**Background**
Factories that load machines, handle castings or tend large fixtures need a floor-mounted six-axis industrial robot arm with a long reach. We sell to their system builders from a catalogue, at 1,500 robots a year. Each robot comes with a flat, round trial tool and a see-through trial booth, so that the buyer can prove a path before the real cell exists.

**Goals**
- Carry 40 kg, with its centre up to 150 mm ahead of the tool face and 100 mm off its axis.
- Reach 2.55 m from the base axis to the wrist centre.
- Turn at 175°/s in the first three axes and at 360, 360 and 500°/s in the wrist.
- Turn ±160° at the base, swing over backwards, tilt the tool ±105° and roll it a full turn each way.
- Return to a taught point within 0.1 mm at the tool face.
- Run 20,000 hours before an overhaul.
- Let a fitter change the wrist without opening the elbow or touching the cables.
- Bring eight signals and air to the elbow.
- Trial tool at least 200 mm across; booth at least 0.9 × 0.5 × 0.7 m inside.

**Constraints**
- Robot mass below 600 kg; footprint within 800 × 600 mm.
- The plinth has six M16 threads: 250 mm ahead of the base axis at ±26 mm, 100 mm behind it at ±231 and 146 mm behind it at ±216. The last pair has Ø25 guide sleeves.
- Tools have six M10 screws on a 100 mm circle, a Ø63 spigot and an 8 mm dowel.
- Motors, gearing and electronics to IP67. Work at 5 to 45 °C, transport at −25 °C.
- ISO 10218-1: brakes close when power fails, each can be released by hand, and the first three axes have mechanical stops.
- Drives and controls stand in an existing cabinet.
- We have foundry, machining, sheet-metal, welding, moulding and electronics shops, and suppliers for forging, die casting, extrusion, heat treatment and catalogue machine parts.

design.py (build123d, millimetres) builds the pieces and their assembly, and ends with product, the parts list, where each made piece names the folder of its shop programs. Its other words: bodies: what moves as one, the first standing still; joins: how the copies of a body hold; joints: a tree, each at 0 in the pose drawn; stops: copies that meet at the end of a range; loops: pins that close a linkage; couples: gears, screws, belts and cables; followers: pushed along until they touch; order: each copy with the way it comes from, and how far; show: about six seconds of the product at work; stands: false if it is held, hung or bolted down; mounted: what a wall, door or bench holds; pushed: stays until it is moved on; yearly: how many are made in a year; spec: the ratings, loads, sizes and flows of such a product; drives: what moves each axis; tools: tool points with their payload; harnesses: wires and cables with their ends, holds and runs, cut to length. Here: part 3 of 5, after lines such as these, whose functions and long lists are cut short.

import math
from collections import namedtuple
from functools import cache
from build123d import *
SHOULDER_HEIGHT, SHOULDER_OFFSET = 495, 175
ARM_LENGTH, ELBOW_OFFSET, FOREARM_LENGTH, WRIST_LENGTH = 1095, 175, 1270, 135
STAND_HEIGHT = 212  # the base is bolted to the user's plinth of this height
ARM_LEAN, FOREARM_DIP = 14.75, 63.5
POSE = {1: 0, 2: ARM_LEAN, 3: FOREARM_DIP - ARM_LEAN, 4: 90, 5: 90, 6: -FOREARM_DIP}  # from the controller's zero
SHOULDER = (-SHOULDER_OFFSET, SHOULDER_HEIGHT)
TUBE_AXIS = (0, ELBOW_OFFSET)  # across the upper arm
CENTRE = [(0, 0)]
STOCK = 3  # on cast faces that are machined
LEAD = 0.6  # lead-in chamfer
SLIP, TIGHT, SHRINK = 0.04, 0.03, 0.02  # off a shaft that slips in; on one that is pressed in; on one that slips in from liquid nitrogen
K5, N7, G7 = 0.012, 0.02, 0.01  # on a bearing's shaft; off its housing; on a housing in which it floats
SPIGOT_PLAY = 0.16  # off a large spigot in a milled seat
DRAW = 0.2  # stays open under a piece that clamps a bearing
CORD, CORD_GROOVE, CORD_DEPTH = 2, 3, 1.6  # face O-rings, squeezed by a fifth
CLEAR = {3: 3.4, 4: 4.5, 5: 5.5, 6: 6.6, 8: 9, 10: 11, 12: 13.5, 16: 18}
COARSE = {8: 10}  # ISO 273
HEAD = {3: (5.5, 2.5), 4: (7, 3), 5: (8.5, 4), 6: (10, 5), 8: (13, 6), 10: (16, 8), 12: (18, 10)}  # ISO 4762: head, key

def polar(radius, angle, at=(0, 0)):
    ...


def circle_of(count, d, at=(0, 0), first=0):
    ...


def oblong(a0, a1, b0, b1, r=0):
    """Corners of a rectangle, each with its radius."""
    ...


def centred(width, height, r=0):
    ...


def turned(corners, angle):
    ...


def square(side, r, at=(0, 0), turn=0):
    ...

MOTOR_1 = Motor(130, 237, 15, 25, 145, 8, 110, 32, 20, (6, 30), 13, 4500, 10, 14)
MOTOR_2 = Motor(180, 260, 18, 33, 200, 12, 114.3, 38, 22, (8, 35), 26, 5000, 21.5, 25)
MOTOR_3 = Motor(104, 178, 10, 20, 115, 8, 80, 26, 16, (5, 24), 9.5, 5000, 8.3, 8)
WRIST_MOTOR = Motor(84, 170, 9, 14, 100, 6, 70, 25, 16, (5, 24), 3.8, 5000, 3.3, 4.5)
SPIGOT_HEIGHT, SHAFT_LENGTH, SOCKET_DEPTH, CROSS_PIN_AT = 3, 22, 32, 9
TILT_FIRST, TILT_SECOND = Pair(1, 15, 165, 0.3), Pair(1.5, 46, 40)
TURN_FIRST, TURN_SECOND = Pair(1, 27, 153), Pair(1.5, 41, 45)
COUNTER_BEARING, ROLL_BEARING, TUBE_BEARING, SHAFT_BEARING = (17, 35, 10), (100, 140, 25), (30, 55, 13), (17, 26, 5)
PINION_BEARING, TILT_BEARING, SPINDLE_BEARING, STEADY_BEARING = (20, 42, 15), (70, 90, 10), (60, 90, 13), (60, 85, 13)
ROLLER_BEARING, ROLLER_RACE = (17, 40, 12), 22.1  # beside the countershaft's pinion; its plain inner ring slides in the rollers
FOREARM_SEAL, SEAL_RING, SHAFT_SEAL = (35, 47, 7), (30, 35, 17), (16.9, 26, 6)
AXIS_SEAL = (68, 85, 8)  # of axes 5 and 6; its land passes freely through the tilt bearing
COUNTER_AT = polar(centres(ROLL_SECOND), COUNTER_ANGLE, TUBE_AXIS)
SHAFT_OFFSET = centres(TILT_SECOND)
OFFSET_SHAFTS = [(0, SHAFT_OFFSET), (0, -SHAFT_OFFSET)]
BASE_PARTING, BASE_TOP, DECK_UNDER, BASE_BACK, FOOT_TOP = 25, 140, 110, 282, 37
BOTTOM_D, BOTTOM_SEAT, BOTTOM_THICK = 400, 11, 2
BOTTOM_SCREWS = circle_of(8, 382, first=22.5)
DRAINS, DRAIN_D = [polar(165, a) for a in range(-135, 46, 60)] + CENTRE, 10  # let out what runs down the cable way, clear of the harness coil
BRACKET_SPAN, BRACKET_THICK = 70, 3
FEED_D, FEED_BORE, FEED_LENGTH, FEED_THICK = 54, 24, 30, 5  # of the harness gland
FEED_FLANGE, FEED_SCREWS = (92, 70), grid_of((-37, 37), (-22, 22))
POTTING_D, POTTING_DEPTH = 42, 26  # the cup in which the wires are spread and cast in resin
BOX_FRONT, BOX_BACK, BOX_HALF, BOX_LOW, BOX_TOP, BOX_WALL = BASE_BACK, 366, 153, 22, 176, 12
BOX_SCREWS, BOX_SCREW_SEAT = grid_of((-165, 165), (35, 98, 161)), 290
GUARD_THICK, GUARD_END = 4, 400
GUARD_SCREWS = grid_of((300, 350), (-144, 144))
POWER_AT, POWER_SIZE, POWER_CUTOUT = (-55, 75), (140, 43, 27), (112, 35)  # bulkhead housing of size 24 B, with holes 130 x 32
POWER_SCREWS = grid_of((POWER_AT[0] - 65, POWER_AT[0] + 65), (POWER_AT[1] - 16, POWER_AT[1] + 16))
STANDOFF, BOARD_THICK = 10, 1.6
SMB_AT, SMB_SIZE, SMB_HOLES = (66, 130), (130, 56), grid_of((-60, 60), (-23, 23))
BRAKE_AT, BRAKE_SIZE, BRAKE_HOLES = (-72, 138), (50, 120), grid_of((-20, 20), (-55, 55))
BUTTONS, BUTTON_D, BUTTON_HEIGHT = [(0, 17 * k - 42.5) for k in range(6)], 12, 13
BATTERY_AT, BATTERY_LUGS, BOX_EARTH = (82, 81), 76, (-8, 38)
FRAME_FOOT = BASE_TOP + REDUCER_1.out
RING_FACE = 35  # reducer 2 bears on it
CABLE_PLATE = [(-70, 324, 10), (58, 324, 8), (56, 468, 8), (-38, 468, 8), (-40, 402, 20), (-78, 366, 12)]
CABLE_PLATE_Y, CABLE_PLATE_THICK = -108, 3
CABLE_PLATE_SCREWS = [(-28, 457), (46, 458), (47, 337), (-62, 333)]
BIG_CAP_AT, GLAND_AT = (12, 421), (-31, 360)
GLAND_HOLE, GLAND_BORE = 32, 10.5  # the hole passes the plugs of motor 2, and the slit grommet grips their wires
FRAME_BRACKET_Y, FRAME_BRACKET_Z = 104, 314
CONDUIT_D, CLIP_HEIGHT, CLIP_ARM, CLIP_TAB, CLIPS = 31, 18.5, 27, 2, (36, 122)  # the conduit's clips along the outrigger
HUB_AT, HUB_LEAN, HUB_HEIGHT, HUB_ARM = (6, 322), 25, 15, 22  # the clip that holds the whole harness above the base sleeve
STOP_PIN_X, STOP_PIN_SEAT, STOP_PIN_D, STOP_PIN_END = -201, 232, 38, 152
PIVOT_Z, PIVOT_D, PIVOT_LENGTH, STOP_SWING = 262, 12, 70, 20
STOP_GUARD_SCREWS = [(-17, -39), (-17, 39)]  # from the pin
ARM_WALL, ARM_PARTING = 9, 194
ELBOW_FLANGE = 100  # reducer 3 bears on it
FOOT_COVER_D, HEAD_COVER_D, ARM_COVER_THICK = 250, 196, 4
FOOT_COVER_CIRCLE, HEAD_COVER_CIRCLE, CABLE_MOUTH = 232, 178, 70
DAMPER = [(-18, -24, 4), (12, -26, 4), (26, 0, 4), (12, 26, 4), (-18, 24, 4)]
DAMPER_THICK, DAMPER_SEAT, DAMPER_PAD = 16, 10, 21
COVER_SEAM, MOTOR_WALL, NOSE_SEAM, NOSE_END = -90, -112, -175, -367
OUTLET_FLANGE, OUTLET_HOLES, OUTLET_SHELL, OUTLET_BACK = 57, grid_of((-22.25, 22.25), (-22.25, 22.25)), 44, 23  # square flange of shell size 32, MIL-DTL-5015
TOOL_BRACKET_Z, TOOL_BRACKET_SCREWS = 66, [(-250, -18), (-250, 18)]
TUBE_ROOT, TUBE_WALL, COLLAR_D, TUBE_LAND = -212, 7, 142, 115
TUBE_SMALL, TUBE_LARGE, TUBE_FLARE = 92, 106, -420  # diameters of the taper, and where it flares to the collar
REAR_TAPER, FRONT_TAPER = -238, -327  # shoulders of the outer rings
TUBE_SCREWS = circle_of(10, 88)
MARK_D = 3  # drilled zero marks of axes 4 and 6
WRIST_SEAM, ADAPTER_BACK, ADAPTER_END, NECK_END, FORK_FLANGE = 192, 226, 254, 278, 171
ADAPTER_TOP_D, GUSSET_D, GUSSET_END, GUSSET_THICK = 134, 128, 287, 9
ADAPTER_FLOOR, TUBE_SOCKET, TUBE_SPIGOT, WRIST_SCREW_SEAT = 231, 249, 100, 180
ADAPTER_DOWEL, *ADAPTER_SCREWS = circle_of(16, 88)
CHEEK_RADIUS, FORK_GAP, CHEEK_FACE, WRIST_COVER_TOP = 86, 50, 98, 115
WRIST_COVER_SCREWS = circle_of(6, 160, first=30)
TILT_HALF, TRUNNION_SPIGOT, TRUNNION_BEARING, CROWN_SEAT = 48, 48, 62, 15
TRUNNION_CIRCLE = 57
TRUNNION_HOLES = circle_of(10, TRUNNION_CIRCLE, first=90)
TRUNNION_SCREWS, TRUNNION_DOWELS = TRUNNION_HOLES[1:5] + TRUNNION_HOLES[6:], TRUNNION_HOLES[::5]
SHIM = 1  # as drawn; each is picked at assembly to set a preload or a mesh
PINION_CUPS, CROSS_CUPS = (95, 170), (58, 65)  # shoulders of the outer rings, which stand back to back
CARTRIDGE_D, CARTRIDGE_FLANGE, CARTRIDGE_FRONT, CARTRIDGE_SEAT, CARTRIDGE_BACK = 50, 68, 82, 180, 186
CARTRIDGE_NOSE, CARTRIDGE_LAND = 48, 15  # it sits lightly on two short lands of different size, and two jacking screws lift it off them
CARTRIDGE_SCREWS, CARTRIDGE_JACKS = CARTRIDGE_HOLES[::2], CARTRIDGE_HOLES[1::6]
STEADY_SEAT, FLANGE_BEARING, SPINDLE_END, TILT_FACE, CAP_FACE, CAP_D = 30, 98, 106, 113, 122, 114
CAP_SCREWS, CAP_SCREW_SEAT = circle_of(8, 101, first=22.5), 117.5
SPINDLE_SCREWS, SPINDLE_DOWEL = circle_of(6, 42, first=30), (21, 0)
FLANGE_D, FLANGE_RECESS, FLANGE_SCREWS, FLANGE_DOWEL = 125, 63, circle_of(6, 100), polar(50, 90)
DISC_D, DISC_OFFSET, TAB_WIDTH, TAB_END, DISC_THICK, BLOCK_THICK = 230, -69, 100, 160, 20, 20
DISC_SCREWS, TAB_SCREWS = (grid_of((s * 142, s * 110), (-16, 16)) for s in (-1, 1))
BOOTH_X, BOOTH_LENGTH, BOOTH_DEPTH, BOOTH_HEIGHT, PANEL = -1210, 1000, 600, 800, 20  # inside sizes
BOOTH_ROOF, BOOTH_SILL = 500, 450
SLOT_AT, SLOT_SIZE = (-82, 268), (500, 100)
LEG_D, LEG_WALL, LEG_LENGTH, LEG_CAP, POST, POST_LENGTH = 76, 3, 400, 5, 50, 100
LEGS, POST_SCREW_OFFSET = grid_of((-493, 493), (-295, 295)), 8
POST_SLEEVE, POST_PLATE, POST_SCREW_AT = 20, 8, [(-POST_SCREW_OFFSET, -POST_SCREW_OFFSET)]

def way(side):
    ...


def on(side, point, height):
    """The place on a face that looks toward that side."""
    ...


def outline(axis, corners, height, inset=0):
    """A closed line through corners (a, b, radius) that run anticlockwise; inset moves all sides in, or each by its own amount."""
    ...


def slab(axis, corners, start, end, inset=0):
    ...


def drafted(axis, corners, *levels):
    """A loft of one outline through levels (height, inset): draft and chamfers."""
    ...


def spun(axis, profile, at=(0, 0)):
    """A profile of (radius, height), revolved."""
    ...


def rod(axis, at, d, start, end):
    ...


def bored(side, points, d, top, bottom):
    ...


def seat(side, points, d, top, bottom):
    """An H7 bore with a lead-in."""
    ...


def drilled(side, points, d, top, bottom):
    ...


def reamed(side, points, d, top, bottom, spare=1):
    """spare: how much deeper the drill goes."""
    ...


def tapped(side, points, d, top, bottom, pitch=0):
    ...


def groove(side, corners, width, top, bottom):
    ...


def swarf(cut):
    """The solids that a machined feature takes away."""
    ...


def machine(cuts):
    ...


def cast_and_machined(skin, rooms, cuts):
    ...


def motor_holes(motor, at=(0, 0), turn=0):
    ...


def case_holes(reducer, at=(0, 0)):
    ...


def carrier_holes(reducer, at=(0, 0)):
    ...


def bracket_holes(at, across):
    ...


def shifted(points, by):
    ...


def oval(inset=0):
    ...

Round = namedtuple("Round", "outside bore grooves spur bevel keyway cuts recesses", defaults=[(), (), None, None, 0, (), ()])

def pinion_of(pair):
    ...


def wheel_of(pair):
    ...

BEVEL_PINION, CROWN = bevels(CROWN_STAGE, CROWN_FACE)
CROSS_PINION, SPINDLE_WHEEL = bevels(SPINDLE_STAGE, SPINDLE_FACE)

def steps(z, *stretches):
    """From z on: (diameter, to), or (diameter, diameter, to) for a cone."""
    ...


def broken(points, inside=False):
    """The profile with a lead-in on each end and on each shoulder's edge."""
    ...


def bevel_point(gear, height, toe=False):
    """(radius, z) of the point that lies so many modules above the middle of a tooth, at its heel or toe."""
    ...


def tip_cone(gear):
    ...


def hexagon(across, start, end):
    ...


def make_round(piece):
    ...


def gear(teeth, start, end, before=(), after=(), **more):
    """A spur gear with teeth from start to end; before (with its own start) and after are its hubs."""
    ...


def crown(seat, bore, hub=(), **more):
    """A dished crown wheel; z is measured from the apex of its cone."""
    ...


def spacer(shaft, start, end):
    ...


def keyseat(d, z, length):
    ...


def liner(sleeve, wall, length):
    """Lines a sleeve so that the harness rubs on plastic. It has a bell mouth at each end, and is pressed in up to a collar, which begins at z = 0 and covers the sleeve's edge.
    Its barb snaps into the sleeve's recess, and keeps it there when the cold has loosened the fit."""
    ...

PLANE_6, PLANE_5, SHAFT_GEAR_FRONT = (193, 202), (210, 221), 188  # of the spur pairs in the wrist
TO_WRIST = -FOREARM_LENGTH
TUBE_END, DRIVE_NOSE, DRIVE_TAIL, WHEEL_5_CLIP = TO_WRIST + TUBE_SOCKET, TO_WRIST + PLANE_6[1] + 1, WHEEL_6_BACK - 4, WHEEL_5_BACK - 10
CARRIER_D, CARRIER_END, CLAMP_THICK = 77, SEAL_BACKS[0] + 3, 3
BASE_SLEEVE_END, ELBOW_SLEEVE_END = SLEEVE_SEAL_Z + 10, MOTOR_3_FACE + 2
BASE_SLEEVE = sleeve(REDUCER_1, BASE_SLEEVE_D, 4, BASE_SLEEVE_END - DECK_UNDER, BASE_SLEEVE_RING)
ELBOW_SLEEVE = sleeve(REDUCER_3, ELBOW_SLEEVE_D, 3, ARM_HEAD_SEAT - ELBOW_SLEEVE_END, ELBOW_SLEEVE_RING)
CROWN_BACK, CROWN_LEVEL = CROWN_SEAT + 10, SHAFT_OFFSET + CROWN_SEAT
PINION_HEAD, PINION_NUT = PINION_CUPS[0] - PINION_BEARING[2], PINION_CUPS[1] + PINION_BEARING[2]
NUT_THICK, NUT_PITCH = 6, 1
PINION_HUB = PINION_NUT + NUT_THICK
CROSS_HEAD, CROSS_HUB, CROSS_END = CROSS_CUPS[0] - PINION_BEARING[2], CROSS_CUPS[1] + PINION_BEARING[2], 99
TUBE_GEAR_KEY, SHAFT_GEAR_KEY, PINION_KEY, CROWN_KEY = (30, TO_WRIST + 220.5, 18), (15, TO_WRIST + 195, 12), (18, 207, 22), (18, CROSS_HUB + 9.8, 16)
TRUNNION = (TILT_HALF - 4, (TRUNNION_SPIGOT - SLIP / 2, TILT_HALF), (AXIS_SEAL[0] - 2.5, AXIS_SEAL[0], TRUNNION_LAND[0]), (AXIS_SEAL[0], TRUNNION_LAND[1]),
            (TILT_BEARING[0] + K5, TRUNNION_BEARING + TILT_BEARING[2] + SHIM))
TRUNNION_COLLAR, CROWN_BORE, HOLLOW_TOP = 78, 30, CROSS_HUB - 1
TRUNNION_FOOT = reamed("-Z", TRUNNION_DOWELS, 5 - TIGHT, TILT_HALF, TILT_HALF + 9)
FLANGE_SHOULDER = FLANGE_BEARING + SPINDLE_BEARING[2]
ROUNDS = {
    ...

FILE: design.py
    "drive_shaft_gear": gear(pinion_of(TURN_SECOND), *PLANE_6, [SHAFT_GEAR_FRONT, (28, PLANE_6[0])], [(21, DRIVE_NOSE - TO_WRIST)], bore=steps(SHAFT_GEAR_FRONT, (15, DRIVE_NOSE - TO_WRIST)), keyway=15),
    "tilt_offset_gear": gear(wheel_of(TILT_SECOND), *PLANE_5, [PINION_HUB, (32, PLANE_5[0])], bore=steps(PINION_HUB, (18, PLANE_5[1])), keyway=18),
    "turn_offset_gear": gear(wheel_of(TURN_SECOND), *PLANE_6, [PINION_HUB, (32, PLANE_6[0])], [(40, PLANE_5[1])], bore=steps(PINION_HUB, (18, PLANE_5[1])), keyway=18,
                             grooves=[(32, PLANE_5[1] - 12, PLANE_5[1] - 5)]),  # for a puller
    "bevel_pinion": Round([*tip_cone(BEVEL_PINION), *steps(70.5, (26, PINION_HEAD), (20 + K5, PINION_NUT - 1), (20, PINION_HUB), (18 + TIGHT, PLANE_5[1]))],
                          grooves=[(18.4, PINION_NUT - 2.5, PINION_NUT)], bevel=BEVEL_PINION, cuts=[keyseat(*PINION_KEY)]),
    "pinion_cartridge": Round(steps(CARTRIDGE_FRONT, (CARTRIDGE_NOSE + K5, CARTRIDGE_FRONT + CARTRIDGE_LAND + 1), (CARTRIDGE_D - 1, CARTRIDGE_SEAT - CARTRIDGE_LAND),
                                    (CARTRIDGE_D + K5, CARTRIDGE_SEAT), (CARTRIDGE_FLANGE, CARTRIDGE_BACK)),
                              steps(CARTRIDGE_FRONT, (PINION_BEARING[1] - N7, PINION_CUPS[0]), (36, PINION_CUPS[1]), (PINION_BEARING[1] - N7, CARTRIDGE_BACK)),
                              cuts=[drilled("+Z", CARTRIDGE_SCREWS, CLEAR[4], CARTRIDGE_BACK, CARTRIDGE_SEAT - 1), tapped("+Z", CARTRIDGE_JACKS, 4, CARTRIDGE_BACK, CARTRIDGE_SEAT - 2)]),
    "pinion_spacer": spacer(PINION_BEARING[0], PINION_CUPS[0], PINION_CUPS[1] - SHIM),
    "crown_wheel": crown(CROWN_SEAT, CROWN_BORE, cuts=[drilled("+Z", TRUNNION_SCREWS, CLEAR[5], CROWN_BACK, CROWN_SEAT - 1), reamed("+Z", TRUNNION_DOWELS, 5.02, CROWN_BACK, CROWN_SEAT - 1)]),
    "turn_crown": crown(CROSS_HUB + SHIM - SHAFT_OFFSET, 18, [(42, CROSS_END - SHAFT_OFFSET)], keyway=18, grooves=[(35, CROWN_BACK + 1, CROWN_BACK + 6)],  # for a puller
                        cuts=[drilled("+Z", circle_of(6, TRUNNION_CIRCLE, first=30), 10, CROWN_BACK, CROWN_SEAT)]),  # the trunnion's screws come out through these
    "tilt_trunnion": Round(steps(*TRUNNION, (TRUNNION_COLLAR, CROWN_LEVEL - SHIM), (CROWN_BORE - SLIP / 2, CROWN_LEVEL + 6)), steps(TRUNNION[0], (40, 72), (20, CROWN_LEVEL + 6)),
                           cuts=[drilled("+Z", TRUNNION_SCREWS, CLEAR[5], CROWN_LEVEL - SHIM, TILT_HALF - 1), reamed("+Z", TRUNNION_DOWELS, 5 - TIGHT, CROWN_LEVEL - SHIM, CROWN_LEVEL - 9), TRUNNION_FOOT]),
    "hollow_trunnion": Round(steps(*TRUNNION, (TRUNNION_COLLAR, HOLLOW_TOP)), steps(TRUNNION[0], (PINION_BEARING[1] - N7, CROSS_CUPS[0]), (36, CROSS_CUPS[1]), (PINION_BEARING[1] - N7, HOLLOW_TOP)),
                             cuts=[bored("+Z", TRUNNION_SCREWS, 9.5, HOLLOW_TOP, HOLLOW_TOP - 5), drilled("+Z", TRUNNION_SCREWS, CLEAR[5], HOLLOW_TOP - 5, TILT_HALF - 1),
                                   tapped("+Z", TRUNNION_DOWELS, 6, HOLLOW_TOP, HOLLOW_TOP - 9), TRUNNION_FOOT]),  # the two threads take a puller
    "cross_shaft": Round([*tip_cone(CROSS_PINION), (17, CROSS_HEAD), *steps(CROSS_HEAD, (20 + K5, CROSS_HUB + SHIM - 0.3), (18 + TIGHT, CROSS_END - 0.5))], bevel=CROSS_PINION,
                         cuts=[keyseat(*CROWN_KEY), tapped("+Z", CENTRE, 6, CROSS_END - 0.5, CROSS_END - 15)]),
    "cross_spacer": spacer(PINION_BEARING[0], CROSS_CUPS[0], CROSS_CUPS[1] - SHIM),
    "spindle": Round([*tip_cone(SPINDLE_WHEEL), (bevel_point(SPINDLE_WHEEL, 1)[0], STEADY_SEAT - 1), *steps(STEADY_SEAT - 1, (68, STEADY_SEAT), (SPINDLE_BEARING[0] + K5, SPINDLE_END))], bevel=SPINDLE_WHEEL,
                     cuts=[tapped("+Z", SPINDLE_SCREWS, 6, SPINDLE_END, SPINDLE_END - 12), reamed("+Z", [SPINDLE_DOWEL], 8, SPINDLE_END, SPINDLE_END - 10)]),
    "spindle_spacer": spacer(SPINDLE_BEARING[0], STEADY_SEAT + STEADY_BEARING[2], FLANGE_BEARING - SHIM),
    "bearing_cap": Round(steps(FLANGE_SHOULDER, (SPINDLE_BEARING[1] - 2 * SLIP, TILT_FACE + DRAW), (CAP_D, CAP_FACE)), steps(FLANGE_SHOULDER, (79, CAP_FACE - AXIS_SEAL[2]), (AXIS_SEAL[1], CAP_FACE)),
                         cuts=[bored("+Z", CAP_SCREWS, 8, CAP_FACE, CAP_SCREW_SEAT), drilled("+Z", CAP_SCREWS, CLEAR[4], CAP_SCREW_SEAT, TILT_FACE - 1)]),

    "tool_flange": Round(steps(SPINDLE_END + DRAW, (SPINDLE_BEARING[0] - SLIP / 2, FLANGE_SHOULDER), (AXIS_SEAL[0] - 2, AXIS_SEAL[0], FLANGE_SHOULDER + 3.5), (AXIS_SEAL[0], CAP_FACE + 1),
                               (FLANGE_D, WRIST_LENGTH)), steps(129, (FLANGE_RECESS, WRIST_LENGTH)),
                         cuts=[bored("+Z", SPINDLE_SCREWS, 11, 129, 122), drilled("+Z", SPINDLE_SCREWS, CLEAR[6], 122, SPINDLE_END - 1),
                               tapped("+Z", FLANGE_SCREWS, 10, WRIST_LENGTH, 119.5), reamed("+Z", [FLANGE_DOWEL], 8, WRIST_LENGTH, 121),
                               reamed("-Z", [SPINDLE_DOWEL], 8.02, SPINDLE_END + DRAW, SPINDLE_END + 11), drilled("+Y", [(0, 129)], MARK_D, FLANGE_D / 2, FLANGE_D / 2 - 1)]),
    "wrist_cover": Round(steps(-WRIST_COVER_TOP, (92, 142, -CHEEK_FACE - 5), (2 * CHEEK_RADIUS, -CHEEK_FACE), (148 - SPIGOT_PLAY, -CHEEK_FACE + 7)), steps(-WRIST_COVER_TOP + 5, (84, -CHEEK_FACE - 3), (128, -CHEEK_FACE + 7)),
                         [(144.8, -CHEEK_FACE + 2, -CHEEK_FACE + 4.8)], cuts=[drilled("-Z", WRIST_COVER_SCREWS, CLEAR[5], -CHEEK_FACE - 5, -CHEEK_FACE + 1)]),
    "tool_pilot": Round(steps(129, (FLANGE_RECESS - SLIP, WRIST_LENGTH), (25 - SLIP, WRIST_LENGTH + 10))),
    "base_sleeve": BASE_SLEEVE,
    "elbow_sleeve": ELBOW_SLEEVE,
    "base_liner": liner(BASE_SLEEVE, 5, BASE_SLEEVE_END - DECK_UNDER + 7),
    "elbow_liner": liner(ELBOW_SLEEVE, 2.5, 20),
    "post_sleeve": Round(steps(-PANEL, (POST_SLEEVE, 0)), steps(-PANEL, (CLEAR[10], 0))),
    "stop_pin": Round(steps(-14, (STOP_PIN_D, PIVOT_Z - STOP_PIN_END - 6), (STOP_PIN_D, STOP_PIN_D - 8, PIVOT_Z - STOP_PIN_END)),
                      cuts=[drilled("+X", CENTRE, PIVOT_D + 0.2, STOP_PIN_D / 2, -STOP_PIN_D / 2 - 1)]),
    "zero_pin": Round(steps(-11, (8, 0), (18, 21)), grooves=[(6.2, -2.5, 0)]),
}


TUBE_NECK, TUBE_COLLAR, TUBE_JOURNAL = TO_WRIST + ADAPTER_END + DRAW, NOSE_END - 1, FRONT_TAPER - ROLL_BEARING[2]
TUBE_MOUTH = CARRIER_D - 2 * STOCK + 1  # as cored
# What is turned on the cast tube's two ends, each from the end inward: outside and bore
TUBE_ENDS = {"+Z": (broken(steps(TUBE_COLLAR, (TUBE_LAND, TUBE_JOURNAL), (ROLL_BEARING[0] + 3 * K5, TUBE_ROOT)))[:1:-1] + [(TUBE_LAND / 2, TUBE_COLLAR)],
                    steps(TUBE_ROOT, (CARRIER_D + 2 * LEAD, CARRIER_D, TUBE_ROOT - LEAD), (CARRIER_D, TUBE_ROOT - 26))),
             "-Z": (steps(TUBE_END, (TUBE_SPIGOT - SLIP - 2 * LEAD, TUBE_SPIGOT - SLIP, TUBE_END + LEAD), (TUBE_SPIGOT - SLIP, TUBE_NECK), (GUSSET_D, TUBE_NECK + 8)),
                    steps(TUBE_END, (CARRIER_D + 2 * LEAD, CARRIER_D, TUBE_END + LEAD), (CARRIER_D, CARRIER_END + 8)))}
FOREARM_TUBE_CUTS = [tapped("+Z", TUBE_SCREWS, 6, TUBE_ROOT, TUBE_ROOT - 13), tapped("-Z", ADAPTER_SCREWS, 6, TUBE_END, TUBE_END + 13),
                     reamed("-Z", [ADAPTER_DOWEL], 5 - TIGHT, TUBE_END, TUBE_END + 9, 0), drilled("+X", [(0, TUBE_COLLAR - 2.5)], MARK_D - 1, COLLAR_D / 2, COLLAR_D / 2 - 1)]


@cache
def forearm_tube_skin():
    neck, collar = TUBE_NECK - 2, TUBE_COLLAR + 2
    gusset = [(42, neck - 0.5, 0), (GUSSET_D / 2 + 2, neck - 0.5, 0), (GUSSET_D / 2 + 2, TUBE_NECK + 2, 0), (TUBE_SMALL / 2 + 1, TO_WRIST + GUSSET_END, 0), (42, TO_WRIST + GUSSET_END + 2, 0)]
    with BuildPart() as tube:
        add(spun("Z", [(0, TUBE_END - STOCK - 1.5), *steps(TUBE_END - STOCK, (TUBE_SPIGOT + 2 * STOCK, neck), (112, TUBE_NECK + 3), (112, TUBE_SMALL, TO_WRIST + NECK_END), (TUBE_SMALL, TUBE_LARGE, TUBE_FLARE),
                                                     (TUBE_LARGE, 111, -389), (111, 117, -388), (117, 119, -378), (119, 126, -377), (126, COLLAR_D, TUBE_COLLAR - 5), (COLLAR_D, collar),
                                                     (COLLAR_D, TUBE_LAND + 2 * STOCK, collar + 1), (TUBE_LAND + 2 * STOCK, TUBE_JOURNAL + 2),
                                                     (TUBE_LAND + 2 * STOCK, ROLL_BEARING[0] + 2 * STOCK, TUBE_JOURNAL + 3), (ROLL_BEARING[0] + 2 * STOCK, TUBE_ROOT + STOCK)), (0, TUBE_ROOT + STOCK + 1.5)]))
        with PolarLocations(0, 4, 45):
            add(slab("Y", gusset, -GUSSET_THICK / 2, GUSSET_THICK / 2))
    return tube.part


@cache
def forearm_tube_rooms():
    mouth, small, large = TUBE_MOUTH, TUBE_SMALL - 2 * TUBE_WALL, TUBE_LARGE - 2 * TUBE_WALL
    start, end = TUBE_END - 60, TUBE_ROOT + 60
    return [spun("Z", [(0, start - 1), *steps(start, (mouth, CARRIER_END + 1), (mouth, small, CARRIER_END + 7), (small, TO_WRIST + NECK_END), (small, large, TUBE_FLARE), (large, TUBE_COLLAR),
                                          (large, 80, TUBE_JOURNAL), (80, TUBE_ROOT - 26), (80, mouth, TUBE_ROOT - 18), (mouth, end)), (0, end + 1)])]


def make_forearm_tube():
    with BuildPart() as tube:
        add(cast_and_machined(forearm_tube_skin(), forearm_tube_rooms(), []))
        for side, (outside, bore) in TUBE_ENDS.items():
            past = outside[0][1] + 10 * way(side).Z
            add(spun("Z", [(0, past), (COLLAR_D, past), (COLLAR_D, outside[-1][1]), *outside[::-1], *bore, (0, bore[-1][1])]), mode=Mode.SUBTRACT)
        machine(FOREARM_TUBE_CUTS)
    return tube.part


def make_roll_wheel():
    return make_round(ROUNDS["roll_wheel"])


def make_seal_carrier():
    return make_round(ROUNDS["seal_carrier"])


def make_countershaft():
    return make_round(ROUNDS["countershaft"])


def make_counter_wheel():
    return make_round(ROUNDS["counter_wheel"])


def make_motor_4_pinion():
    return make_round(ROUNDS["motor_4_pinion"])


def make_motor_5_pinion():
    return make_round(ROUNDS["motor_5_pinion"])


def make_motor_6_pinion():
    return make_round(ROUNDS["motor_6_pinion"])


def make_tilt_wheel():
    return make_round(ROUNDS["tilt_wheel"])


def make_turn_wheel():
    return make_round(ROUNDS["turn_wheel"])


def make_drive_tube():
    return make_round(ROUNDS["drive_tube"])


def make_drive_shaft():
    return make_round(ROUNDS["drive_shaft"])


def make_drive_tube_gear():
    return make_round(ROUNDS["drive_tube_gear"])


def make_drive_shaft_gear():
    return make_round(ROUNDS["drive_shaft_gear"])


def make_tilt_offset_gear():
    return make_round(ROUNDS["tilt_offset_gear"])


def make_turn_offset_gear():
    return make_round(ROUNDS["turn_offset_gear"])


@cache
def make_bevel_pinion():
    return make_round(ROUNDS["bevel_pinion"])


def make_pinion_cartridge():
    return make_round(ROUNDS["pinion_cartridge"])


def make_pinion_spacer():
    return make_round(ROUNDS["pinion_spacer"])


def make_crown_wheel():
    return make_round(ROUNDS["crown_wheel"])


def make_turn_crown():
    return make_round(ROUNDS["turn_crown"])


def make_tilt_trunnion():
    return make_round(ROUNDS["tilt_trunnion"])


def make_hollow_trunnion():
    return make_round(ROUNDS["hollow_trunnion"])


def make_cross_shaft():
    return make_round(ROUNDS["cross_shaft"])


def make_cross_spacer():
    return make_round(ROUNDS["cross_spacer"])


def make_spindle():
    return make_round(ROUNDS["spindle"])


def make_spindle_spacer():
    return make_round(ROUNDS["spindle_spacer"])


def make_bearing_cap():
    return make_round(ROUNDS["bearing_cap"])


def make_tool_flange():
    return make_round(ROUNDS["tool_flange"])


def make_wrist_cover():
    return make_round(ROUNDS["wrist_cover"])


def make_tool_pilot():
    return make_round(ROUNDS["tool_pilot"])


def make_base_sleeve():
    return make_round(ROUNDS["base_sleeve"])


def make_elbow_sleeve():
    return make_round(ROUNDS["elbow_sleeve"])


def make_base_liner():
    return make_round(ROUNDS["base_liner"])


def make_elbow_liner():
    return make_round(ROUNDS["elbow_liner"])


def make_post_sleeve():
    return make_round(ROUNDS["post_sleeve"])


def make_stop_pin():
    return make_round(ROUNDS["stop_pin"])


def make_zero_pin():
    return make_round(ROUNDS["zero_pin"])


# ================================================================ flat pieces
# A flat piece: thickness, outline (corners, or a diameter), round holes as (places, diameter), windows, what is machined afterwards,
# and bends, which fold up what lies beyond them, at a radius of one thickness: (x where it begins, from y, to y, angle).
Plate = namedtuple("Plate", "thick edge holes windows cuts bends", defaults=[(), (), (), ()])
NEUTRAL = 0.38  # where a bend keeps its length, in thicknesses from its inside


BRACKET_HALF, CLIP_SCREWS = BRACKET_SPAN / 2 + 10, [(CLIP_ARM, y) for y in CLIPS]
BRACKET_SIDE = [(BRACKET_HALF, -10, 5), (BRACKET_HALF, 10, 5), (10, 10, 5), (10, 50, 2), (15, 50, 2), (15, 58, 3)]
OUTRIGGER = [(BRACKET_HALF, -10, 5), (CLIP_ARM + 11, CLIPS[1] + 12, 6), (-12, CLIPS[1] + 12, 6), (-BRACKET_HALF, 10, 5), (-BRACKET_HALF, -10, 5)]
TONGUE = [(-16, -10, 3), (-16, -70, 3), (21, -70, 1.5), (21, -129, 4), (39, -129, 4), (39, -14, 4), (9, -14, 1.5), (9, -10, 1.5)]  # its wall carries the hub clip
TONGUE_BEND = (HUB_HEIGHT - BRACKET_THICK, -130, -12, 90)
HUB_SCREW = polar(HUB_ARM, 180 - HUB_LEAN, (HUB_AT[0] - FRAME_BRACKET_Y, HUB_AT[1] - FRAME_BRACKET_Z))
HUB_HOLE = (TONGUE_BEND[0] + HUB_SCREW[1] + BRACKET_THICK * (math.pi / 2 * (1 + NEUTRAL) - 2), HUB_SCREW[0])
BOOTH_END, BOOTH_SIDE = BOOTH_LENGTH / 2, BOOTH_DEPTH / 2 + PANEL


def panel_foot(half, leg):
    """The lower edge of a wall, notched over the plates of the legs."""
    side = [(leg - POST / 2 - 1, 0, 0), (leg - POST / 2 - 1, POST_PLATE + 1, 2), (half, POST_PLATE + 1, 0)]
    return [(-x, y, r) for x, y, r in side[::-1]] + side


SIDE_PANEL = [*panel_foot(BOOTH_END, LEGS[-1][0]), (BOOTH_END, BOOTH_SILL, 0), (BOOTH_ROOF - BOOTH_END, BOOTH_HEIGHT, 0), (-BOOTH_END, BOOTH_HEIGHT, 0)]
BACK_PANEL, SILL_PANEL = ([*panel_foot(BOOTH_SIDE, LEGS[-1][1]), (BOOTH_SIDE, top, 0), (-BOOTH_SIDE, top, 0)] for top in (BOOTH_HEIGHT + PANEL, BOOTH_SILL))
POST_SCREWS = [(x - math.copysign(POST_SCREW_OFFSET, x), y - math.copysign(POST_SCREW_OFFSET, y)) for x, y in LEGS]
BLOCK_HALF = [(154, -28, 8), (154, 28, 8), (62, 28, 10), (36, 58, 20), (-36, 58, 20), (-62, 28, 10)]
PLATES = {
    "bottom_plate": Plate(BOTTOM_THICK, BOTTOM_D, [(BOTTOM_SCREWS, CLEAR[6]), (DRAINS, DRAIN_D)]),
    "guard_plate": Plate(GUARD_THICK, [(BOX_SCREW_SEAT + 3, -158, 4), (372, -158, 30), (GUARD_END + 6, 0, 260), (372, 158, 30), (BOX_SCREW_SEAT + 3, 158, 4)], [(GUARD_SCREWS, CLEAR[5])]),
    "cable_plate": Plate(CABLE_PLATE_THICK, CABLE_PLATE, [(CABLE_PLATE_SCREWS, 8), ([BIG_CAP_AT], 44), ([GLAND_AT], GLAND_HOLE)]),
    "cable_bracket": Plate(BRACKET_THICK, BRACKET_SIDE + [(-x, y, r) for x, y, r in BRACKET_SIDE[::-1]], [(bracket_holes((0, 0), 0), CLEAR[6])]),
    "cable_outrigger": Plate(BRACKET_THICK, OUTRIGGER + TONGUE, [(bracket_holes((0, 0), 0) + CLIP_SCREWS + [HUB_HOLE], CLEAR[6])], bends=[TONGUE_BEND]),
    "stop_guard": Plate(2, oblong(-30, 46, -47, 47, 4), [(STOP_GUARD_SCREWS, CLEAR[5])], [[(-21, -35.5, 13), (26, -35.5, 19), (26, 35.5, 19), (-21, 35.5, 13)]], bends=[(-7, -48, 48, 30), (34, -48, 48, 60)]),
    "clamp_ring": Plate(CLAMP_THICK, 103, [(ADAPTER_SCREWS, CLEAR[6]), (CENTRE, TUBE_BEARING[1] - 5)]),  # spreads the screws' load, and holds the drive tube's bearing
    "cartridge_shim": Plate(SHIM, CARTRIDGE_FLANGE, [(CARTRIDGE_SCREWS, CLEAR[4]), (CENTRE, CARTRIDGE_D + 0.5)]),
    "crown_shim": Plate(SHIM, TRUNNION_COLLAR, [(TRUNNION_HOLES, CLEAR[5]), (CENTRE, CROWN_BORE + 2)]),
    "post_plate": Plate(POST_PLATE, centred(POST, POST, 3), [(POST_SCREW_AT, CLEAR[10])]),
    "shoulder_cover": Plate(ARM_COVER_THICK, FOOT_COVER_D, [(circle_of(6, FOOT_COVER_CIRCLE), CLEAR[6]), (CENTRE, CABLE_MOUTH + 10)]),
    "arm_head_cover": Plate(ARM_COVER_THICK, HEAD_COVER_D, [(circle_of(6, HEAD_COVER_CIRCLE), CLEAR[6])]),
    "tool_block": Plate(BLOCK_THICK, BLOCK_HALF + [(-x, -y, r) for x, y, r in BLOCK_HALF], cuts=[
        bored("+Z", FLANGE_SCREWS, 18, BLOCK_THICK, 9), drilled("+Z", FLANGE_SCREWS, CLEAR[10], 9, -1), drilled("+Z", DISC_SCREWS + TAB_SCREWS, CLEAR[8], BLOCK_THICK, -1),
        reamed("+Z", [FLANGE_DOWEL], 8.02, BLOCK_THICK, -0.5), seat("+Z", CENTRE, 25, BLOCK_THICK, -0.5)]),
    "tool_disc": Plate(DISC_THICK, None, cuts=[tapped("-Z", DISC_SCREWS, 8, 0, 12.5)]),
    "tool_tab": Plate(DISC_THICK, None, cuts=[tapped("-Z", TAB_SCREWS, 8, 0, 12.5)]),
    "booth_floor": Plate(PANEL, oblong(-BOOTH_END - PANEL, BOOTH_END + PANEL, -BOOTH_SIDE, BOOTH_SIDE), cuts=[drilled("+Z", POST_SCREWS, POST_SLEEVE + 1, PANEL, -1)]),
    "booth_roof": Plate(PANEL, oblong(-BOOTH_END, BOOTH_ROOF - BOOTH_END, -BOOTH_SIDE, BOOTH_SIDE)),
    "booth_back": Plate(PANEL, BACK_PANEL),
    "booth_sill": Plate(PANEL, SILL_PANEL),
    "booth_far_side": Plate(PANEL, SIDE_PANEL),
    "booth_near_side": Plate(PANEL, SIDE_PANEL, windows=[shifted(centred(*SLOT_SIZE, 49), SLOT_AT)]),
    "leg_cap": Plate(LEG_CAP, LEG_D, [(CENTRE, 8)]),
}


def make_plate(plate, face=None):
    with BuildPart() as part:
        if face:
            extrude(face, plate.thick)
        elif isinstance(plate.edge, list):
            add(slab("Z", plate.edge, 0, plate.thick))
        else:
            add(rod("Z", (0, 0), plate.edge, 0, plate.thick))
        for places, d in plate.holes:
            with Locations(*places):
                Hole(d / 2)
        for window in plate.windows:
            add(slab("Z", window, 0, plate.thick), mode=Mode.SUBTRACT)
        machine(plate.cuts)
    return part.part


def bend_length(plate, angle):
    return math.radians(angle) * (1 + NEUTRAL) * plate.thick


def make_folded(plate):
    shape = make_plate(plate)
    for x, y0, y1, angle in plate.bends[::-1]:
        length, line = bend_length(plate, angle), Axis((x, 0, 2 * plate.thick), (0, -1, 0))
        beyond = lambda start: slab("X", oblong(y0, y1, -1, 100), start, start + 100)
        flange = (Pos(-length, 0, 0) * (shape & beyond(x + length))).rotate(line, angle)
        with BuildPart() as part:
            add(shape)
            add(beyond(x), mode=Mode.SUBTRACT)
            revolve(part.faces().filter_by(Axis.X).filter_by_position(Axis.X, x - 0.01, x + 0.01), line, angle)
            add(flange)
        shape = part.part
    return shape


def make_bottom_plate():
    return make_plate(PLATES["bottom_plate"])


def make_guard_plate():
    return make_plate(PLATES["guard_plate"])


def make_cable_plate():
    return make_plate(PLATES["cable_plate"])


def make_cable_bracket():
    return make_plate(PLATES["cable_bracket"])


def make_cable_outrigger():
    return make_folded(PLATES["cable_outrigger"])


def make_stop_guard():
    return make_folded(PLATES["stop_guard"])


def make_clamp_ring():
    return make_plate(PLATES["clamp_ring"])


def make_cartridge_shim():
    return make_plate(PLATES["cartridge_shim"])


def make_crown_shim():
    return make_plate(PLATES["crown_shim"])


def make_post_plate():
    return make_plate(PLATES["post_plate"])


def make_shoulder_cover():
    return make_plate(PLATES["shoulder_cover"])


def make_arm_head_cover():
    return make_plate(PLATES["arm_head_cover"])


def make_tool_block():
    return make_plate(PLATES["tool_block"])


def make_booth_floor():
    return make_plate(PLATES["booth_floor"])


def make_booth_roof():
    return make_plate(PLATES["booth_roof"])


def make_booth_back():
    return make_plate(PLATES["booth_back"])


def make_booth_sill():
    return make_plate(PLATES["booth_sill"])


def make_booth_far_side():
    return make_plate(PLATES["booth_far_side"])


def make_booth_near_side():
    return make_plate(PLATES["booth_near_side"])


def make_leg_cap():
    return make_plate(PLATES["leg_cap"])


def disc_face():
    with BuildSketch() as shape:
        with Locations((DISC_OFFSET, 0)):
            Circle(DISC_D / 2)
    return shape.sketch


def tab_face():
    """The tab is flush with the disc, and a seam parts them."""
    with BuildSketch() as shape:
        Rectangle(TAB_END, TAB_WIDTH, align=(Align.MIN, Align.CENTER))
        with Locations((DISC_OFFSET, 0)):
            Circle(DISC_D / 2 + 0.6, mode=Mode.SUBTRACT)
    return shape.sketch


def make_tool_disc():
    return make_plate(PLATES["tool_disc"], disc_face())


def make_tool_tab():
    return make_plate(PLATES["tool_tab"], tab_face())


SHEET, BEND = 2, 2
HOLDER_HALF, HOLDER_FOOT, HOLDER_TOP, HOLDER_X = 26, 36, 56, -273
# The two wings, near and far: where each leaves the web, and its free edge as (height, depth)
HOLDER_WINGS = [(32, [(HOLDER_TOP, 36), (49, 36), (49, 31), (14, 31), (0, 6)]), (-48, [(HOLDER_TOP, 41), (18, 41), (0, 6)])]
HOLDER_WINDOW = [(17, 15, 3), (49, 15, 3), (49, 37, 3), (26, 37, 3)]  # in the far wing, for a strap
HOLDER_HOLE, HOLDER_HOLE_D, HOLDER_EYE, HOLDER_EYE_D = (30, -8), 20, (34, 18), 18
HOLDER_SCREWS = [(y, x - HOLDER_X) for x, y in TOOL_BRACKET_SCREWS]


def make_hose_holder():
    """Takes the strain of the tool's hose and cable."""
    out = SHEET + BEND
    knee, (near, _), (far, _) = TOOL_BRACKET_Z - out, *HOLDER_WINGS
    with BuildPart() as holder:
        add([slab("Z", oblong(0, HOLDER_TOP, far, near), 0, SHEET), slab("Z", oblong(HOLDER_TOP, knee, -HOLDER_HALF, HOLDER_HALF), 0, SHEET)])
        revolve(Face(outline("X", oblong(-HOLDER_HALF, HOLDER_HALF, 0, SHEET), knee)), Axis((knee, 0, out), (0, -1, 0)), 90)
        add(slab("X", oblong(-HOLDER_HALF, HOLDER_HALF, out, HOLDER_FOOT), knee + BEND, knee + out))
        for y, edge in HOLDER_WINGS:
            s = math.copysign(1, y)
            revolve(Face(outline("Y", oblong(0, HOLDER_TOP, 0, SHEET), y)), Axis((0, y, out), (s, 0, 0)), 90)
            add(slab("Y", [(*p, 0) for p in [(0, out), (HOLDER_TOP, out), *edge]], y + s * BEND, y + s * out))
        add([rod("X", p, CLEAR[6], knee, knee + out) for p in HOLDER_SCREWS], mode=Mode.SUBTRACT)
        add([rod("Z", HOLDER_HOLE, HOLDER_HOLE_D, 0, SHEET), rod("Y", HOLDER_EYE, HOLDER_EYE_D, near, near + out), slab("Y", HOLDER_WINDOW, far - out, far)], mode=Mode.SUBTRACT)
    return holder.part


def make_leg_tube():
    with BuildPart() as tube:
        with BuildSketch():
            Circle(LEG_D / 2)
            Circle(LEG_D / 2 - LEG_WALL, mode=Mode.SUBTRACT)
        extrude(amount=LEG_LENGTH - 2 * LEG_CAP)
    return tube.part


POST_CUTS = [tapped("+Z", POST_SCREW_AT, 10, POST_LENGTH, POST_LENGTH - 20)]


def make_leg_post():
    with BuildPart() as post:
        Box(POST, POST, POST_LENGTH, align=(Align.CENTER, Align.CENTER, Align.MIN))
        machine(POST_CUTS)
    return post.part


def resolver_nets(n):
    return ["EXC_P", "EXC_N", f"SIN{n}_P", f"SIN{n}_N", f"COS{n}_P", f"COS{n}_N", "GND"]  # three twisted pairs, and the drain wire of their screen


def make_measurement_board():
    return make_plate(Plate(BOARD_THICK, centred(*SMB_SIZE), [(SMB_HOLES, 3.2)]))


def make_brake_board():
    return make_plate(Plate(BOARD_THICK, centred(*BRAKE_SIZE), [(BRAKE_HOLES, 3.2)]))


# ================================================================ rubber pieces
def make_damper():
    with BuildPart() as damper:
        add(drafted("Z", DAMPER, (0, 0), (DAMPER_THICK - 2, 0.5), (DAMPER_THICK, 2)))
        with Locations((0, 0, DAMPER_THICK)):
            CounterBoreHole(3.85, 7, DAMPER_THICK - DAMPER_SEAT - 0.5)
    return damper.part


def make_oval_plug():
    with BuildPart() as plug:
        add(drafted("Z", oval(), (0, 0), (2, 0.6)))
        add(drafted("Z", oval(5), (-ARM_WALL - 5, 0.8), (-ARM_WALL - 1, -2), (-ARM_WALL + 0.3, -0.4), (0, -0.4)))  # the bead snaps behind the wall
        add(drafted("Z", oval(7.2), (-ARM_WALL - 5, 0), (-1, 0.5)), mode=Mode.SUBTRACT)
    return plug.part


def revolved(profile, *others):
    with BuildPart() as part:
        with BuildSketch(Plane.XZ):
            with BuildLine():
                Polyline(*profile, close=True)
            make_face()
        revolve(axis=Axis.Z)
        for other in others:
            add(other, mode=Mode.SUBTRACT)
    return part.part


def stepped(z, *stretches, bore=0, less=()):
    points = steps(z, *stretches)
    return revolved([(bore / 2, z), *points, (bore / 2, points[-1][1])], *less)


@cache
def make_screw(d, length):
    head, key = HEAD[d]
    return stepped(-length, (d - 1, d, 0.5 - length), (d, 0), (head, d), less=[hexagon(key, 0.45 * d, d)])


def make_shoulder_screw():
    return stepped(-11, (5, 6, -10.5), (6, -2.6), (4.6, 0), (8, DAMPER_SEAT), (13, DAMPER_SEAT + 5.5), less=[hexagon(4, DAMPER_SEAT + 2.2, DAMPER_SEAT + 5.5)])


@cache
def make_washer(bore, outside, thick):
    return stepped(0, (outside, thick), bore=bore)


def make_shim(shaft, outside):
    return make_washer(shaft + 0.1, outside, SHIM)


@cache
def make_dowel(d=8, length=20):
    return stepped(0, (0.8 * d, d, 0.1 * d), (d, length - 0.1 * d), (d, 0.8 * d, length))


def make_pull_dowel():
    return stepped(-PIVOT_LENGTH / 2, (PIVOT_D - 1, PIVOT_D, 2 - PIVOT_LENGTH / 2), (PIVOT_D, PIVOT_LENGTH / 2), less=[rod("Z", (0, 0), 6, PIVOT_LENGTH / 2 - 12, PIVOT_LENGTH / 2)])


@cache
def make_spring_pin(d, length):
    end = length / 2
    return stepped(-end, (0.85 * d, d, 0.2 * d - end), (d, end - 0.2 * d), (d, 0.85 * d, end), bore=0.6 * d, less=[slab("Z", oblong(0, d, -0.06 * d, 0.06 * d), -end, end)])


@cache
def make_oil_plug(d):
    return stepped(-12 - 2 * (d > 16), (d, 0), (d + 5, 4), less=[hexagon(d / 2, -3.5, 4)])


@cache
def make_key(width, height, length):
    with BuildPart() as key:
        with BuildSketch(Plane.YZ):
            SlotOverall(length, width, rotation=90)
        extrude(amount=height)
    return key.part


def make_lock_nut():
    return stepped(0, (28, 32, 1.2), (32, NUT_THICK), bore=20, less=[slab("Z", turned(oblong(14, 17, -2, 2), 90 * k), 0, NUT_THICK) for k in range(4)])


def make_nut():
    with BuildPart() as nut:
        add(hexagon(10, 0, 5.2))
        Hole(3)
    return nut.part


def make_clip(d, width, height, arm):
    half = width / 2
    with BuildPart() as clip:
        add([rod("Y", (0, height), d + 5, -half, half), slab("Y", oblong(0, arm + 9, 0, CLIP_TAB), -half, half)])
        add([rod("Y", (0, height), d, -half, half), rod("Z", (arm, 0), CLEAR[6], 0, CLIP_TAB)], mode=Mode.SUBTRACT)
    return clip.part


def make_circlip(groove_d, outside, thick):
    return stepped(0, (outside, thick), bore=groove_d, less=[slab("Z", oblong(-outside, 0, -1, 1), 0, thick)])


@cache
def make_ring(bore, outside, width, inner):
    """One ring of a rolling bearing; the inner one has the rolling elements."""
    mid, ball = (bore + outside) / 4, (outside - bore) / 16
    race = [(mid - ball, 0), (mid - ball, 0.2 * width), (mid + ball, 0.3 * width), (mid + 2 * ball, width / 2)]
    if not inner:
        race = [(mid + ball + 0.02, 0), *((r + 0.02, z) for r, z in race[2:])]
    back, edge = (bore / 2, 0.3) if inner else (outside / 2, -0.3)
    half = [(back, 0.3), (back + edge, 0), *race]
    return revolved(half + [(r, width - z) for r, z in half[-2::-1]])


def make_roller_ring(inner):
    """One ring of the cylindrical roller bearing; the outer one has the rollers between its ribs."""
    bore, outside, width = ROLLER_BEARING
    if inner:
        return stepped(0, (ROLLER_RACE - 0.8, ROLLER_RACE, 1), (ROLLER_RACE, width - 1), (ROLLER_RACE, ROLLER_RACE - 0.8, width), bore=bore)
    inside = steps(0, (outside - 8, 0.22 * width), (ROLLER_RACE + SLIP, 0.78 * width), (outside - 8, width))
    return revolved(broken(steps(0, (outside, width))) + inside[::-1])


def make_seal_ring():
    bore, outside, width = SEAL_RING
    return stepped(0, (outside - 1, outside, 2), (outside, width - 2), (outside, outside - 1, width), bore=bore)


@cache
def make_taper_ring(bore, outside, width, inner):
    """One ring of a taper roller bearing; the inner one has the rollers. The outer ring's back lies on z = 0."""
    cone = [(0, 0.02), (0.03, 0), (0.35, 0), (0.35, 0.04), (0.578, 0.04), (0.828, 0.8), (0.5, 0.88), (0.4, 1), (0.04, 1), (0, 0.97)]
    cup = [(0.58, 0), (0.95, 0), (1, 0.04), (1, 0.8), (0.83, 0.8), (0.58, 0.04)]
    return revolved([((bore + a * (outside - bore)) / 2, b * width) for a, b in (cone if inner else cup)])


@cache
def make_shaft_seal(shaft, outside, width):
    r, h = shaft / 2, (outside - shaft) / 2
    return revolved([(r + a * h, b * width) for a, b in [(0.25, 0), (1, 0), (1, 1), (0.75, 1), (0.75, 0.3), (0.45, 0.3), (0.45, 0.9), (0.2, 0.9), (0, 0.75), (0, 0.65)]])


@cache
def make_o_ring(bore, cord):
    with BuildPart() as ring:
        Torus((bore + cord) / 2, cord / 2)
    return ring.part


def make_cord_seal(corners):
    """An O-ring as it lies in its groove before it is squeezed, with a square section"""
    with BuildPart() as ring:
        add(swarf(groove("+Z", corners, CORD, CORD, 0)))
    return ring.part


def reducer_race(reducer):
    """Where case and carrier part: two angular-contact bearings, with the pin ring between them."""
    r, back = reducer.body / 2 - 14, -reducer.depth
    return [(r, back), (r, back + 8), (r - 8, back + 16), (r - 8, reducer.thick - 18), (r, reducer.thick - 10), (r, reducer.thick)]


def centre_race(reducer):
    """The ball bearing of a centre gear."""
    r, back = reducer.hollow / 2 + 6, -reducer.depth
    return [(r, back), (r, back + 3), (r + 3, back + 5), (r, back + 7), (r, back + 10)]


def make_reducer_case(reducer):
    r = (reducer.body - SPIGOT_PLAY) / 2
    outside = [(r - 1, -reducer.depth), (r, 1 - reducer.depth), (r, -10), (r - 2.4, -10), (r - 2.4, -6), (r, -6), (r, 0), *steps(0, (reducer.flange - 4, reducer.thick / 2), (reducer.flange, reducer.thick))]
    return revolved(outside + reducer_race(reducer)[::-1], [rod("Z", p, CLEAR[reducer.screw], 0, reducer.thick) for p in case_holes(reducer)])


def make_reducer_carrier(reducer):
    r, pilot, back = (reducer.hollow or 38) / 2, reducer.out_circle - 50 - SLIP, -reducer.depth
    front = steps(reducer.thick, (reducer.body - 32, reducer.thick + 1), (reducer.carrier, reducer.out), (pilot, reducer.out + 3), (pilot, pilot - 2, reducer.out + 4))
    middle = [(r, reducer.out + 4), (r, back + 10), *((a + 0.02, z) for a, z in centre_race(reducer)[::-1])] if reducer.hollow else [(0, reducer.out + 4), (0, 34), (r, 34), (r, back)]
    holes = [rod("Z", p, reducer.out_screw, reducer.out - 24, reducer.out) for p in carrier_holes(reducer)]
    return revolved([(a - 0.03, z) for a, z in reducer_race(reducer)] + front + middle, holes)


def make_centre_gear(reducer, d, gap, width):
    back = -reducer.depth
    r, end = reducer.hollow / 2, back - gap - width
    return revolved([(r, end), (d / 2, end), (d / 2, back - gap), (r + 6, back - gap), *centre_race(reducer)[1:], (r, back + 10)])


def cross_hole(motor):
    return rod("X", (0, CROSS_PIN_AT), motor.pin[0], -motor.shaft, motor.shaft)


def make_input_gear(motor, *stretches):
    return stepped(SHAFT_LENGTH - SOCKET_DEPTH, (motor.socket - 1, motor.socket + SHRINK, SHAFT_LENGTH - SOCKET_DEPTH + 1), (motor.socket + SHRINK, SHAFT_LENGTH + 0.5), *stretches, less=[cross_hole(motor)])


def motor_levels(motor):
    """Back of the resolver, back of the brake, back and front of the stator."""
    return 16 - motor.length, 34 - motor.length, 66 - motor.length, -motor.flange - 12


# Each motor has two sealed sockets, one for power and brake and one for the resolver: size, place and the way the plug comes out, in the motor's coordinates
SOCKETS = {MOTOR_1: [(23, (-11, -81, -20), "-X"), (12, (-11, -74, -52), "-X")], MOTOR_2: [(23, (104, -11, -205), "+Z"), (12, (99, 19, -222), "+Z")],
           MOTOR_3: [(17, (-51, 0, -132), "-X"), (12, (-51, 0, -162), "-X")], WRIST_MOTOR: [(17, (-13, 24, -170), "-Z"), (12, (15, 24, -170), "-Z")]}

@cache
def make_motor_stator(motor):
    h, n, end = motor.side / 2 - 1, motor.notch, -motor.length
    relief = [(h, h - n, 2), (h - n, h - n, n / 2), (h - n, h, 2)]
    resolver, _, _, front = motor_levels(motor)
    with BuildPart() as stator:
        add(slab("Z", square(motor.side, n / 2), -motor.flange, 0))
        add(drafted("Z", [corner for k in range(4) for corner in turned(relief, 90 * k)], (-motor.flange, 0), (end + 2, 0), (end, 1)))
        add(spun("Z", [(0, 0), *broken(steps(-1, (motor.spigot - SLIP, SPIGOT_HEIGHT)))[1:], (0, SPIGOT_HEIGHT)]))
        if motor == MOTOR_1:
            add(slab("X", [(-97, -35, 3), (-83, -42, 3), (-83, -63, 3), (2 - h, -63, 3), (2 - h, -4, 3), (-97, -4, 3)], -11, 22))  # stepped, to clear the lower arm on its rear stop
            add([rod("Y", (x, end + 30), d, h - 1, h + 1.5) for x, d in ((-15, 18), (12, 24))])
        elif motor == MOTOR_2:
            add([slab("Z", oblong(h - 4, x + size / 2 + 2, y - size / 2 - 3, y + size / 2 + 3, 3), -245, z) for size, (x, y, z), _ in SOCKETS[motor]])
        for size, at, side in SOCKETS[motor]:
            add(Pos(at) * on(side, (0, 0), 0) * spun("Z", [(0.35 * size, -13), (0.52 * size, -13), (0.52 * size, 1), (0.35 * size, 1)]), mode=Mode.SUBTRACT)
        add([rod("Z", p, (COARSE if motor == MOTOR_1 else CLEAR)[motor.screw], -motor.flange, 0) for p in motor_holes(motor)], mode=Mode.SUBTRACT)
        add(rod("Z", (0, 0), 0.6 * motor.side + 1, resolver, front), mode=Mode.SUBTRACT)
        add(rod("Z", (0, 0), motor.shaft + SLIP, front, SPIGOT_HEIGHT), mode=Mode.SUBTRACT)
        r = motor.spigot / 2 + 2
        add(spun("Z", [(r, -1.6), (r + 2.7, -1.6), (r + 2.7, 0), (r, 0)]), mode=Mode.SUBTRACT)
    return stator.part


@cache
def make_motor_rotor(motor):
    resolver, _, back, front = motor_levels(motor)
    return stepped(resolver + 1, (motor.shaft, back), (motor.shaft + 8, back + 4), (0.6 * motor.side, front - 4), (motor.shaft + 8, front - 0.05), (motor.shaft, SHAFT_LENGTH),
                   less=[rod("Z", (0, 0), motor.socket, SHAFT_LENGTH - SOCKET_DEPTH, SHAFT_LENGTH), cross_hole(motor)])


@cache
def make_motor_brake(motor):
    _, start, end, _ = motor_levels(motor)
    return stepped(start, (0.6 * motor.side + 1, end - 12), (0.5 * motor.side, end - 6), (0.58 * motor.side, end - 0.05), bore=motor.shaft + SLIP)


@cache
def make_motor_resolver(motor):
    start, end, _, _ = motor_levels(motor)
    return stepped(start, (0.6 * motor.side + 1, start + 4), (motor.shaft + 24, end - 2), bore=motor.shaft + 0.6)


def make_power_socket():
    w, h, high = POWER_SIZE
    with BuildPart() as socket:
        add(slab("Z", oblong(-w / 2, w / 2, -h / 2, h / 2, 5), 0, 4))
        add(slab("Z", centred(120, h, 5), 4, high))
        add([slab("Z", oblong(x - 8, x + 8, -29, 29, 2), 4, high - 3) for x in (-36, 0, 36)])  # latch lugs
        add(slab("Z", centred(*POWER_CUTOUT, 5), -16, 0, 0.5))
        add(slab("Z", centred(*POWER_CUTOUT, 3), 14, high), mode=Mode.SUBTRACT)
        add([rod("Z", p, CLEAR[4], 0, 4) for p in shifted(POWER_SCREWS, (-POWER_AT[0], -POWER_AT[1]))], mode=Mode.SUBTRACT)
    return socket.part


def make_round_socket():
    return stepped(-14, (20, 0), (26, 3), (22, 18), less=[rod("Z", (0, 0), 18, 8, 18), spun("Z", [(4, -14), (6.25, -14), (6.25, -4), (4, -4)])])


def make_user_socket():
    with BuildPart() as socket:
        add(stepped(-OUTLET_BACK, (OUTLET_SHELL - 2, OUTLET_SHELL, 1 - OUTLET_BACK), (OUTLET_SHELL, 22), less=[rod("Z", (0, 0), 38, 8, 22), spun("Z", [(4, -OUTLET_BACK), (6.25, -OUTLET_BACK), (6.25, 10 - OUTLET_BACK), (4, 10 - OUTLET_BACK)])]))
        add(slab("Z", square(OUTLET_FLANGE, 6), 0, 4))
        with Locations(*OUTLET_HOLES):
            Hole(CLEAR[4] / 2)
    return socket.part


def make_user_plug():
    flutes = [rod("Z", p, 7, 12, 27) for p in circle_of(12, 62)]
    return stepped(9, (58, 24), (58, 52, 26), (37, 39), (28, 42), (33, 52), (33, 26, 55), less=[rod("Z", (0, 0), OUTLET_SHELL, 9, 22), *flutes])


def make_air_fitting():
    with BuildPart() as fitting:
        add(stepped(-14, (16, 18)))
        add(hexagon(22, 0, 7))
        add(rod("Z", (0, 0), 6, -14, 18), mode=Mode.SUBTRACT)
    return fitting.part


def make_battery():
    with BuildPart() as battery:
        add(slab("Z", oblong(-44, 44, -8, 8, 4), 0, 2))
        add(slab("Z", oblong(-30, 30, -15, 15, 4), 0, 17))
        add([rod("Z", p, CLEAR[4], 0, 2) for p in circle_of(2, BATTERY_LUGS)], mode=Mode.SUBTRACT)
    return battery.part


def make_button_boot():
    tip, r = BUTTON_HEIGHT + 0.6 - STANDOFF - BOX_WALL, BUTTON_D / 2 + 0.3
    return revolved([(0, tip), (2, tip), (2, 1.5), (4.5, 1.5), (4.5, -BOX_WALL - 2), (BUTTON_D / 2, -BOX_WALL - 2), (7, -BOX_WALL), (r, -BOX_WALL), (r, 0), (7.5, 0), (7, 2.5), (0, 3)])


def make_standoff():
    with BuildPart() as standoff:
        add([hexagon(5.5, 0, STANDOFF), rod("Z", (0, 0), 3, -6, 0)])
        with Locations((0, 0, STANDOFF)):
            Hole(1.5, 6)
    return standoff.part


def make_harness_gland():
    with BuildPart() as gland:
        add([slab("Z", centred(*FEED_FLANGE, 10), 0, FEED_THICK), rod("Z", (0, 0), FEED_D, FEED_THICK - FEED_LENGTH, 0)])
        r = FEED_D / 2 + 3
        add(spun("Z", [(r, 0), (r + 2.7, 0), (r + 2.7, CORD_DEPTH), (r, CORD_DEPTH)]), mode=Mode.SUBTRACT)
        add(rod("Z", (0, 0), POTTING_D, FEED_THICK - POTTING_DEPTH, FEED_THICK), mode=Mode.SUBTRACT)
        Hole(FEED_BORE / 2)
        with Locations(*FEED_SCREWS):
            Hole(CLEAR[5] / 2)
    return gland.part


def make_gland_potting():
    return stepped(FEED_THICK - POTTING_DEPTH, (POTTING_D - SLIP, FEED_THICK), bore=FEED_BORE - 0.2)


def make_grommet(bore, hole, wall, outside, high):
    return stepped(-wall - 2, (hole, hole + 3, -wall), (hole, 0), (outside, high - 1.5), (outside, outside - 3, high), bore=bore)


def make_blanking_cap():
    return stepped(-8, (43, 47, -CABLE_PLATE_THICK), (44.4, 0), (82, 10), (82, 78, 12), (50, 48, 15), less=[rod("Z", (0, 0), 38, -8, 9)])


# ================================================================ places
STAND = Pos(0, 0, STAND_HEIGHT)
ARM = STAND * Pos(-SHOULDER_OFFSET, 0, SHOULDER_HEIGHT) * Rot(0, -ARM_LEAN, 0)
UPPER = ARM * Pos(0, 0, ARM_LENGTH) * Rot(0, -POSE[3], 0)
TUBE = UPPER * on("+X", TUBE_AXIS, 0)
WRIST = UPPER * Pos(-FOREARM_LENGTH, 0, ELBOW_OFFSET)
WRIST_IN = WRIST * on("+X", (0, 0), 0)
CHEEKS = [WRIST, WRIST * Rot(180, 0, 0)]  # the side that tilts, and the side that turns the flange
OFFSETS = [cheek * on("+X", OFFSET_SHAFTS[0], 0) for cheek in CHEEKS]
TILT = WRIST * Rot(90, 0, 0)
FLANGE = TILT * Rot(0, 0, POSE[6])
COUNTER = UPPER * on("+X", COUNTER_AT, 0)
GEARBOX_1, GEARBOX_2, GEARBOX_3 = STAND * on("-Z", (0, 0), FRAME_FOOT), STAND * on("+Y", SHOULDER, RING_FACE), UPPER * on("+Y", (0, 0), ELBOW_FLANGE)
MOTORS = {1: MOTOR_1, 2: MOTOR_2, 3: MOTOR_3, 4: WRIST_MOTOR, 5: WRIST_MOTOR, 6: WRIST_MOTOR}
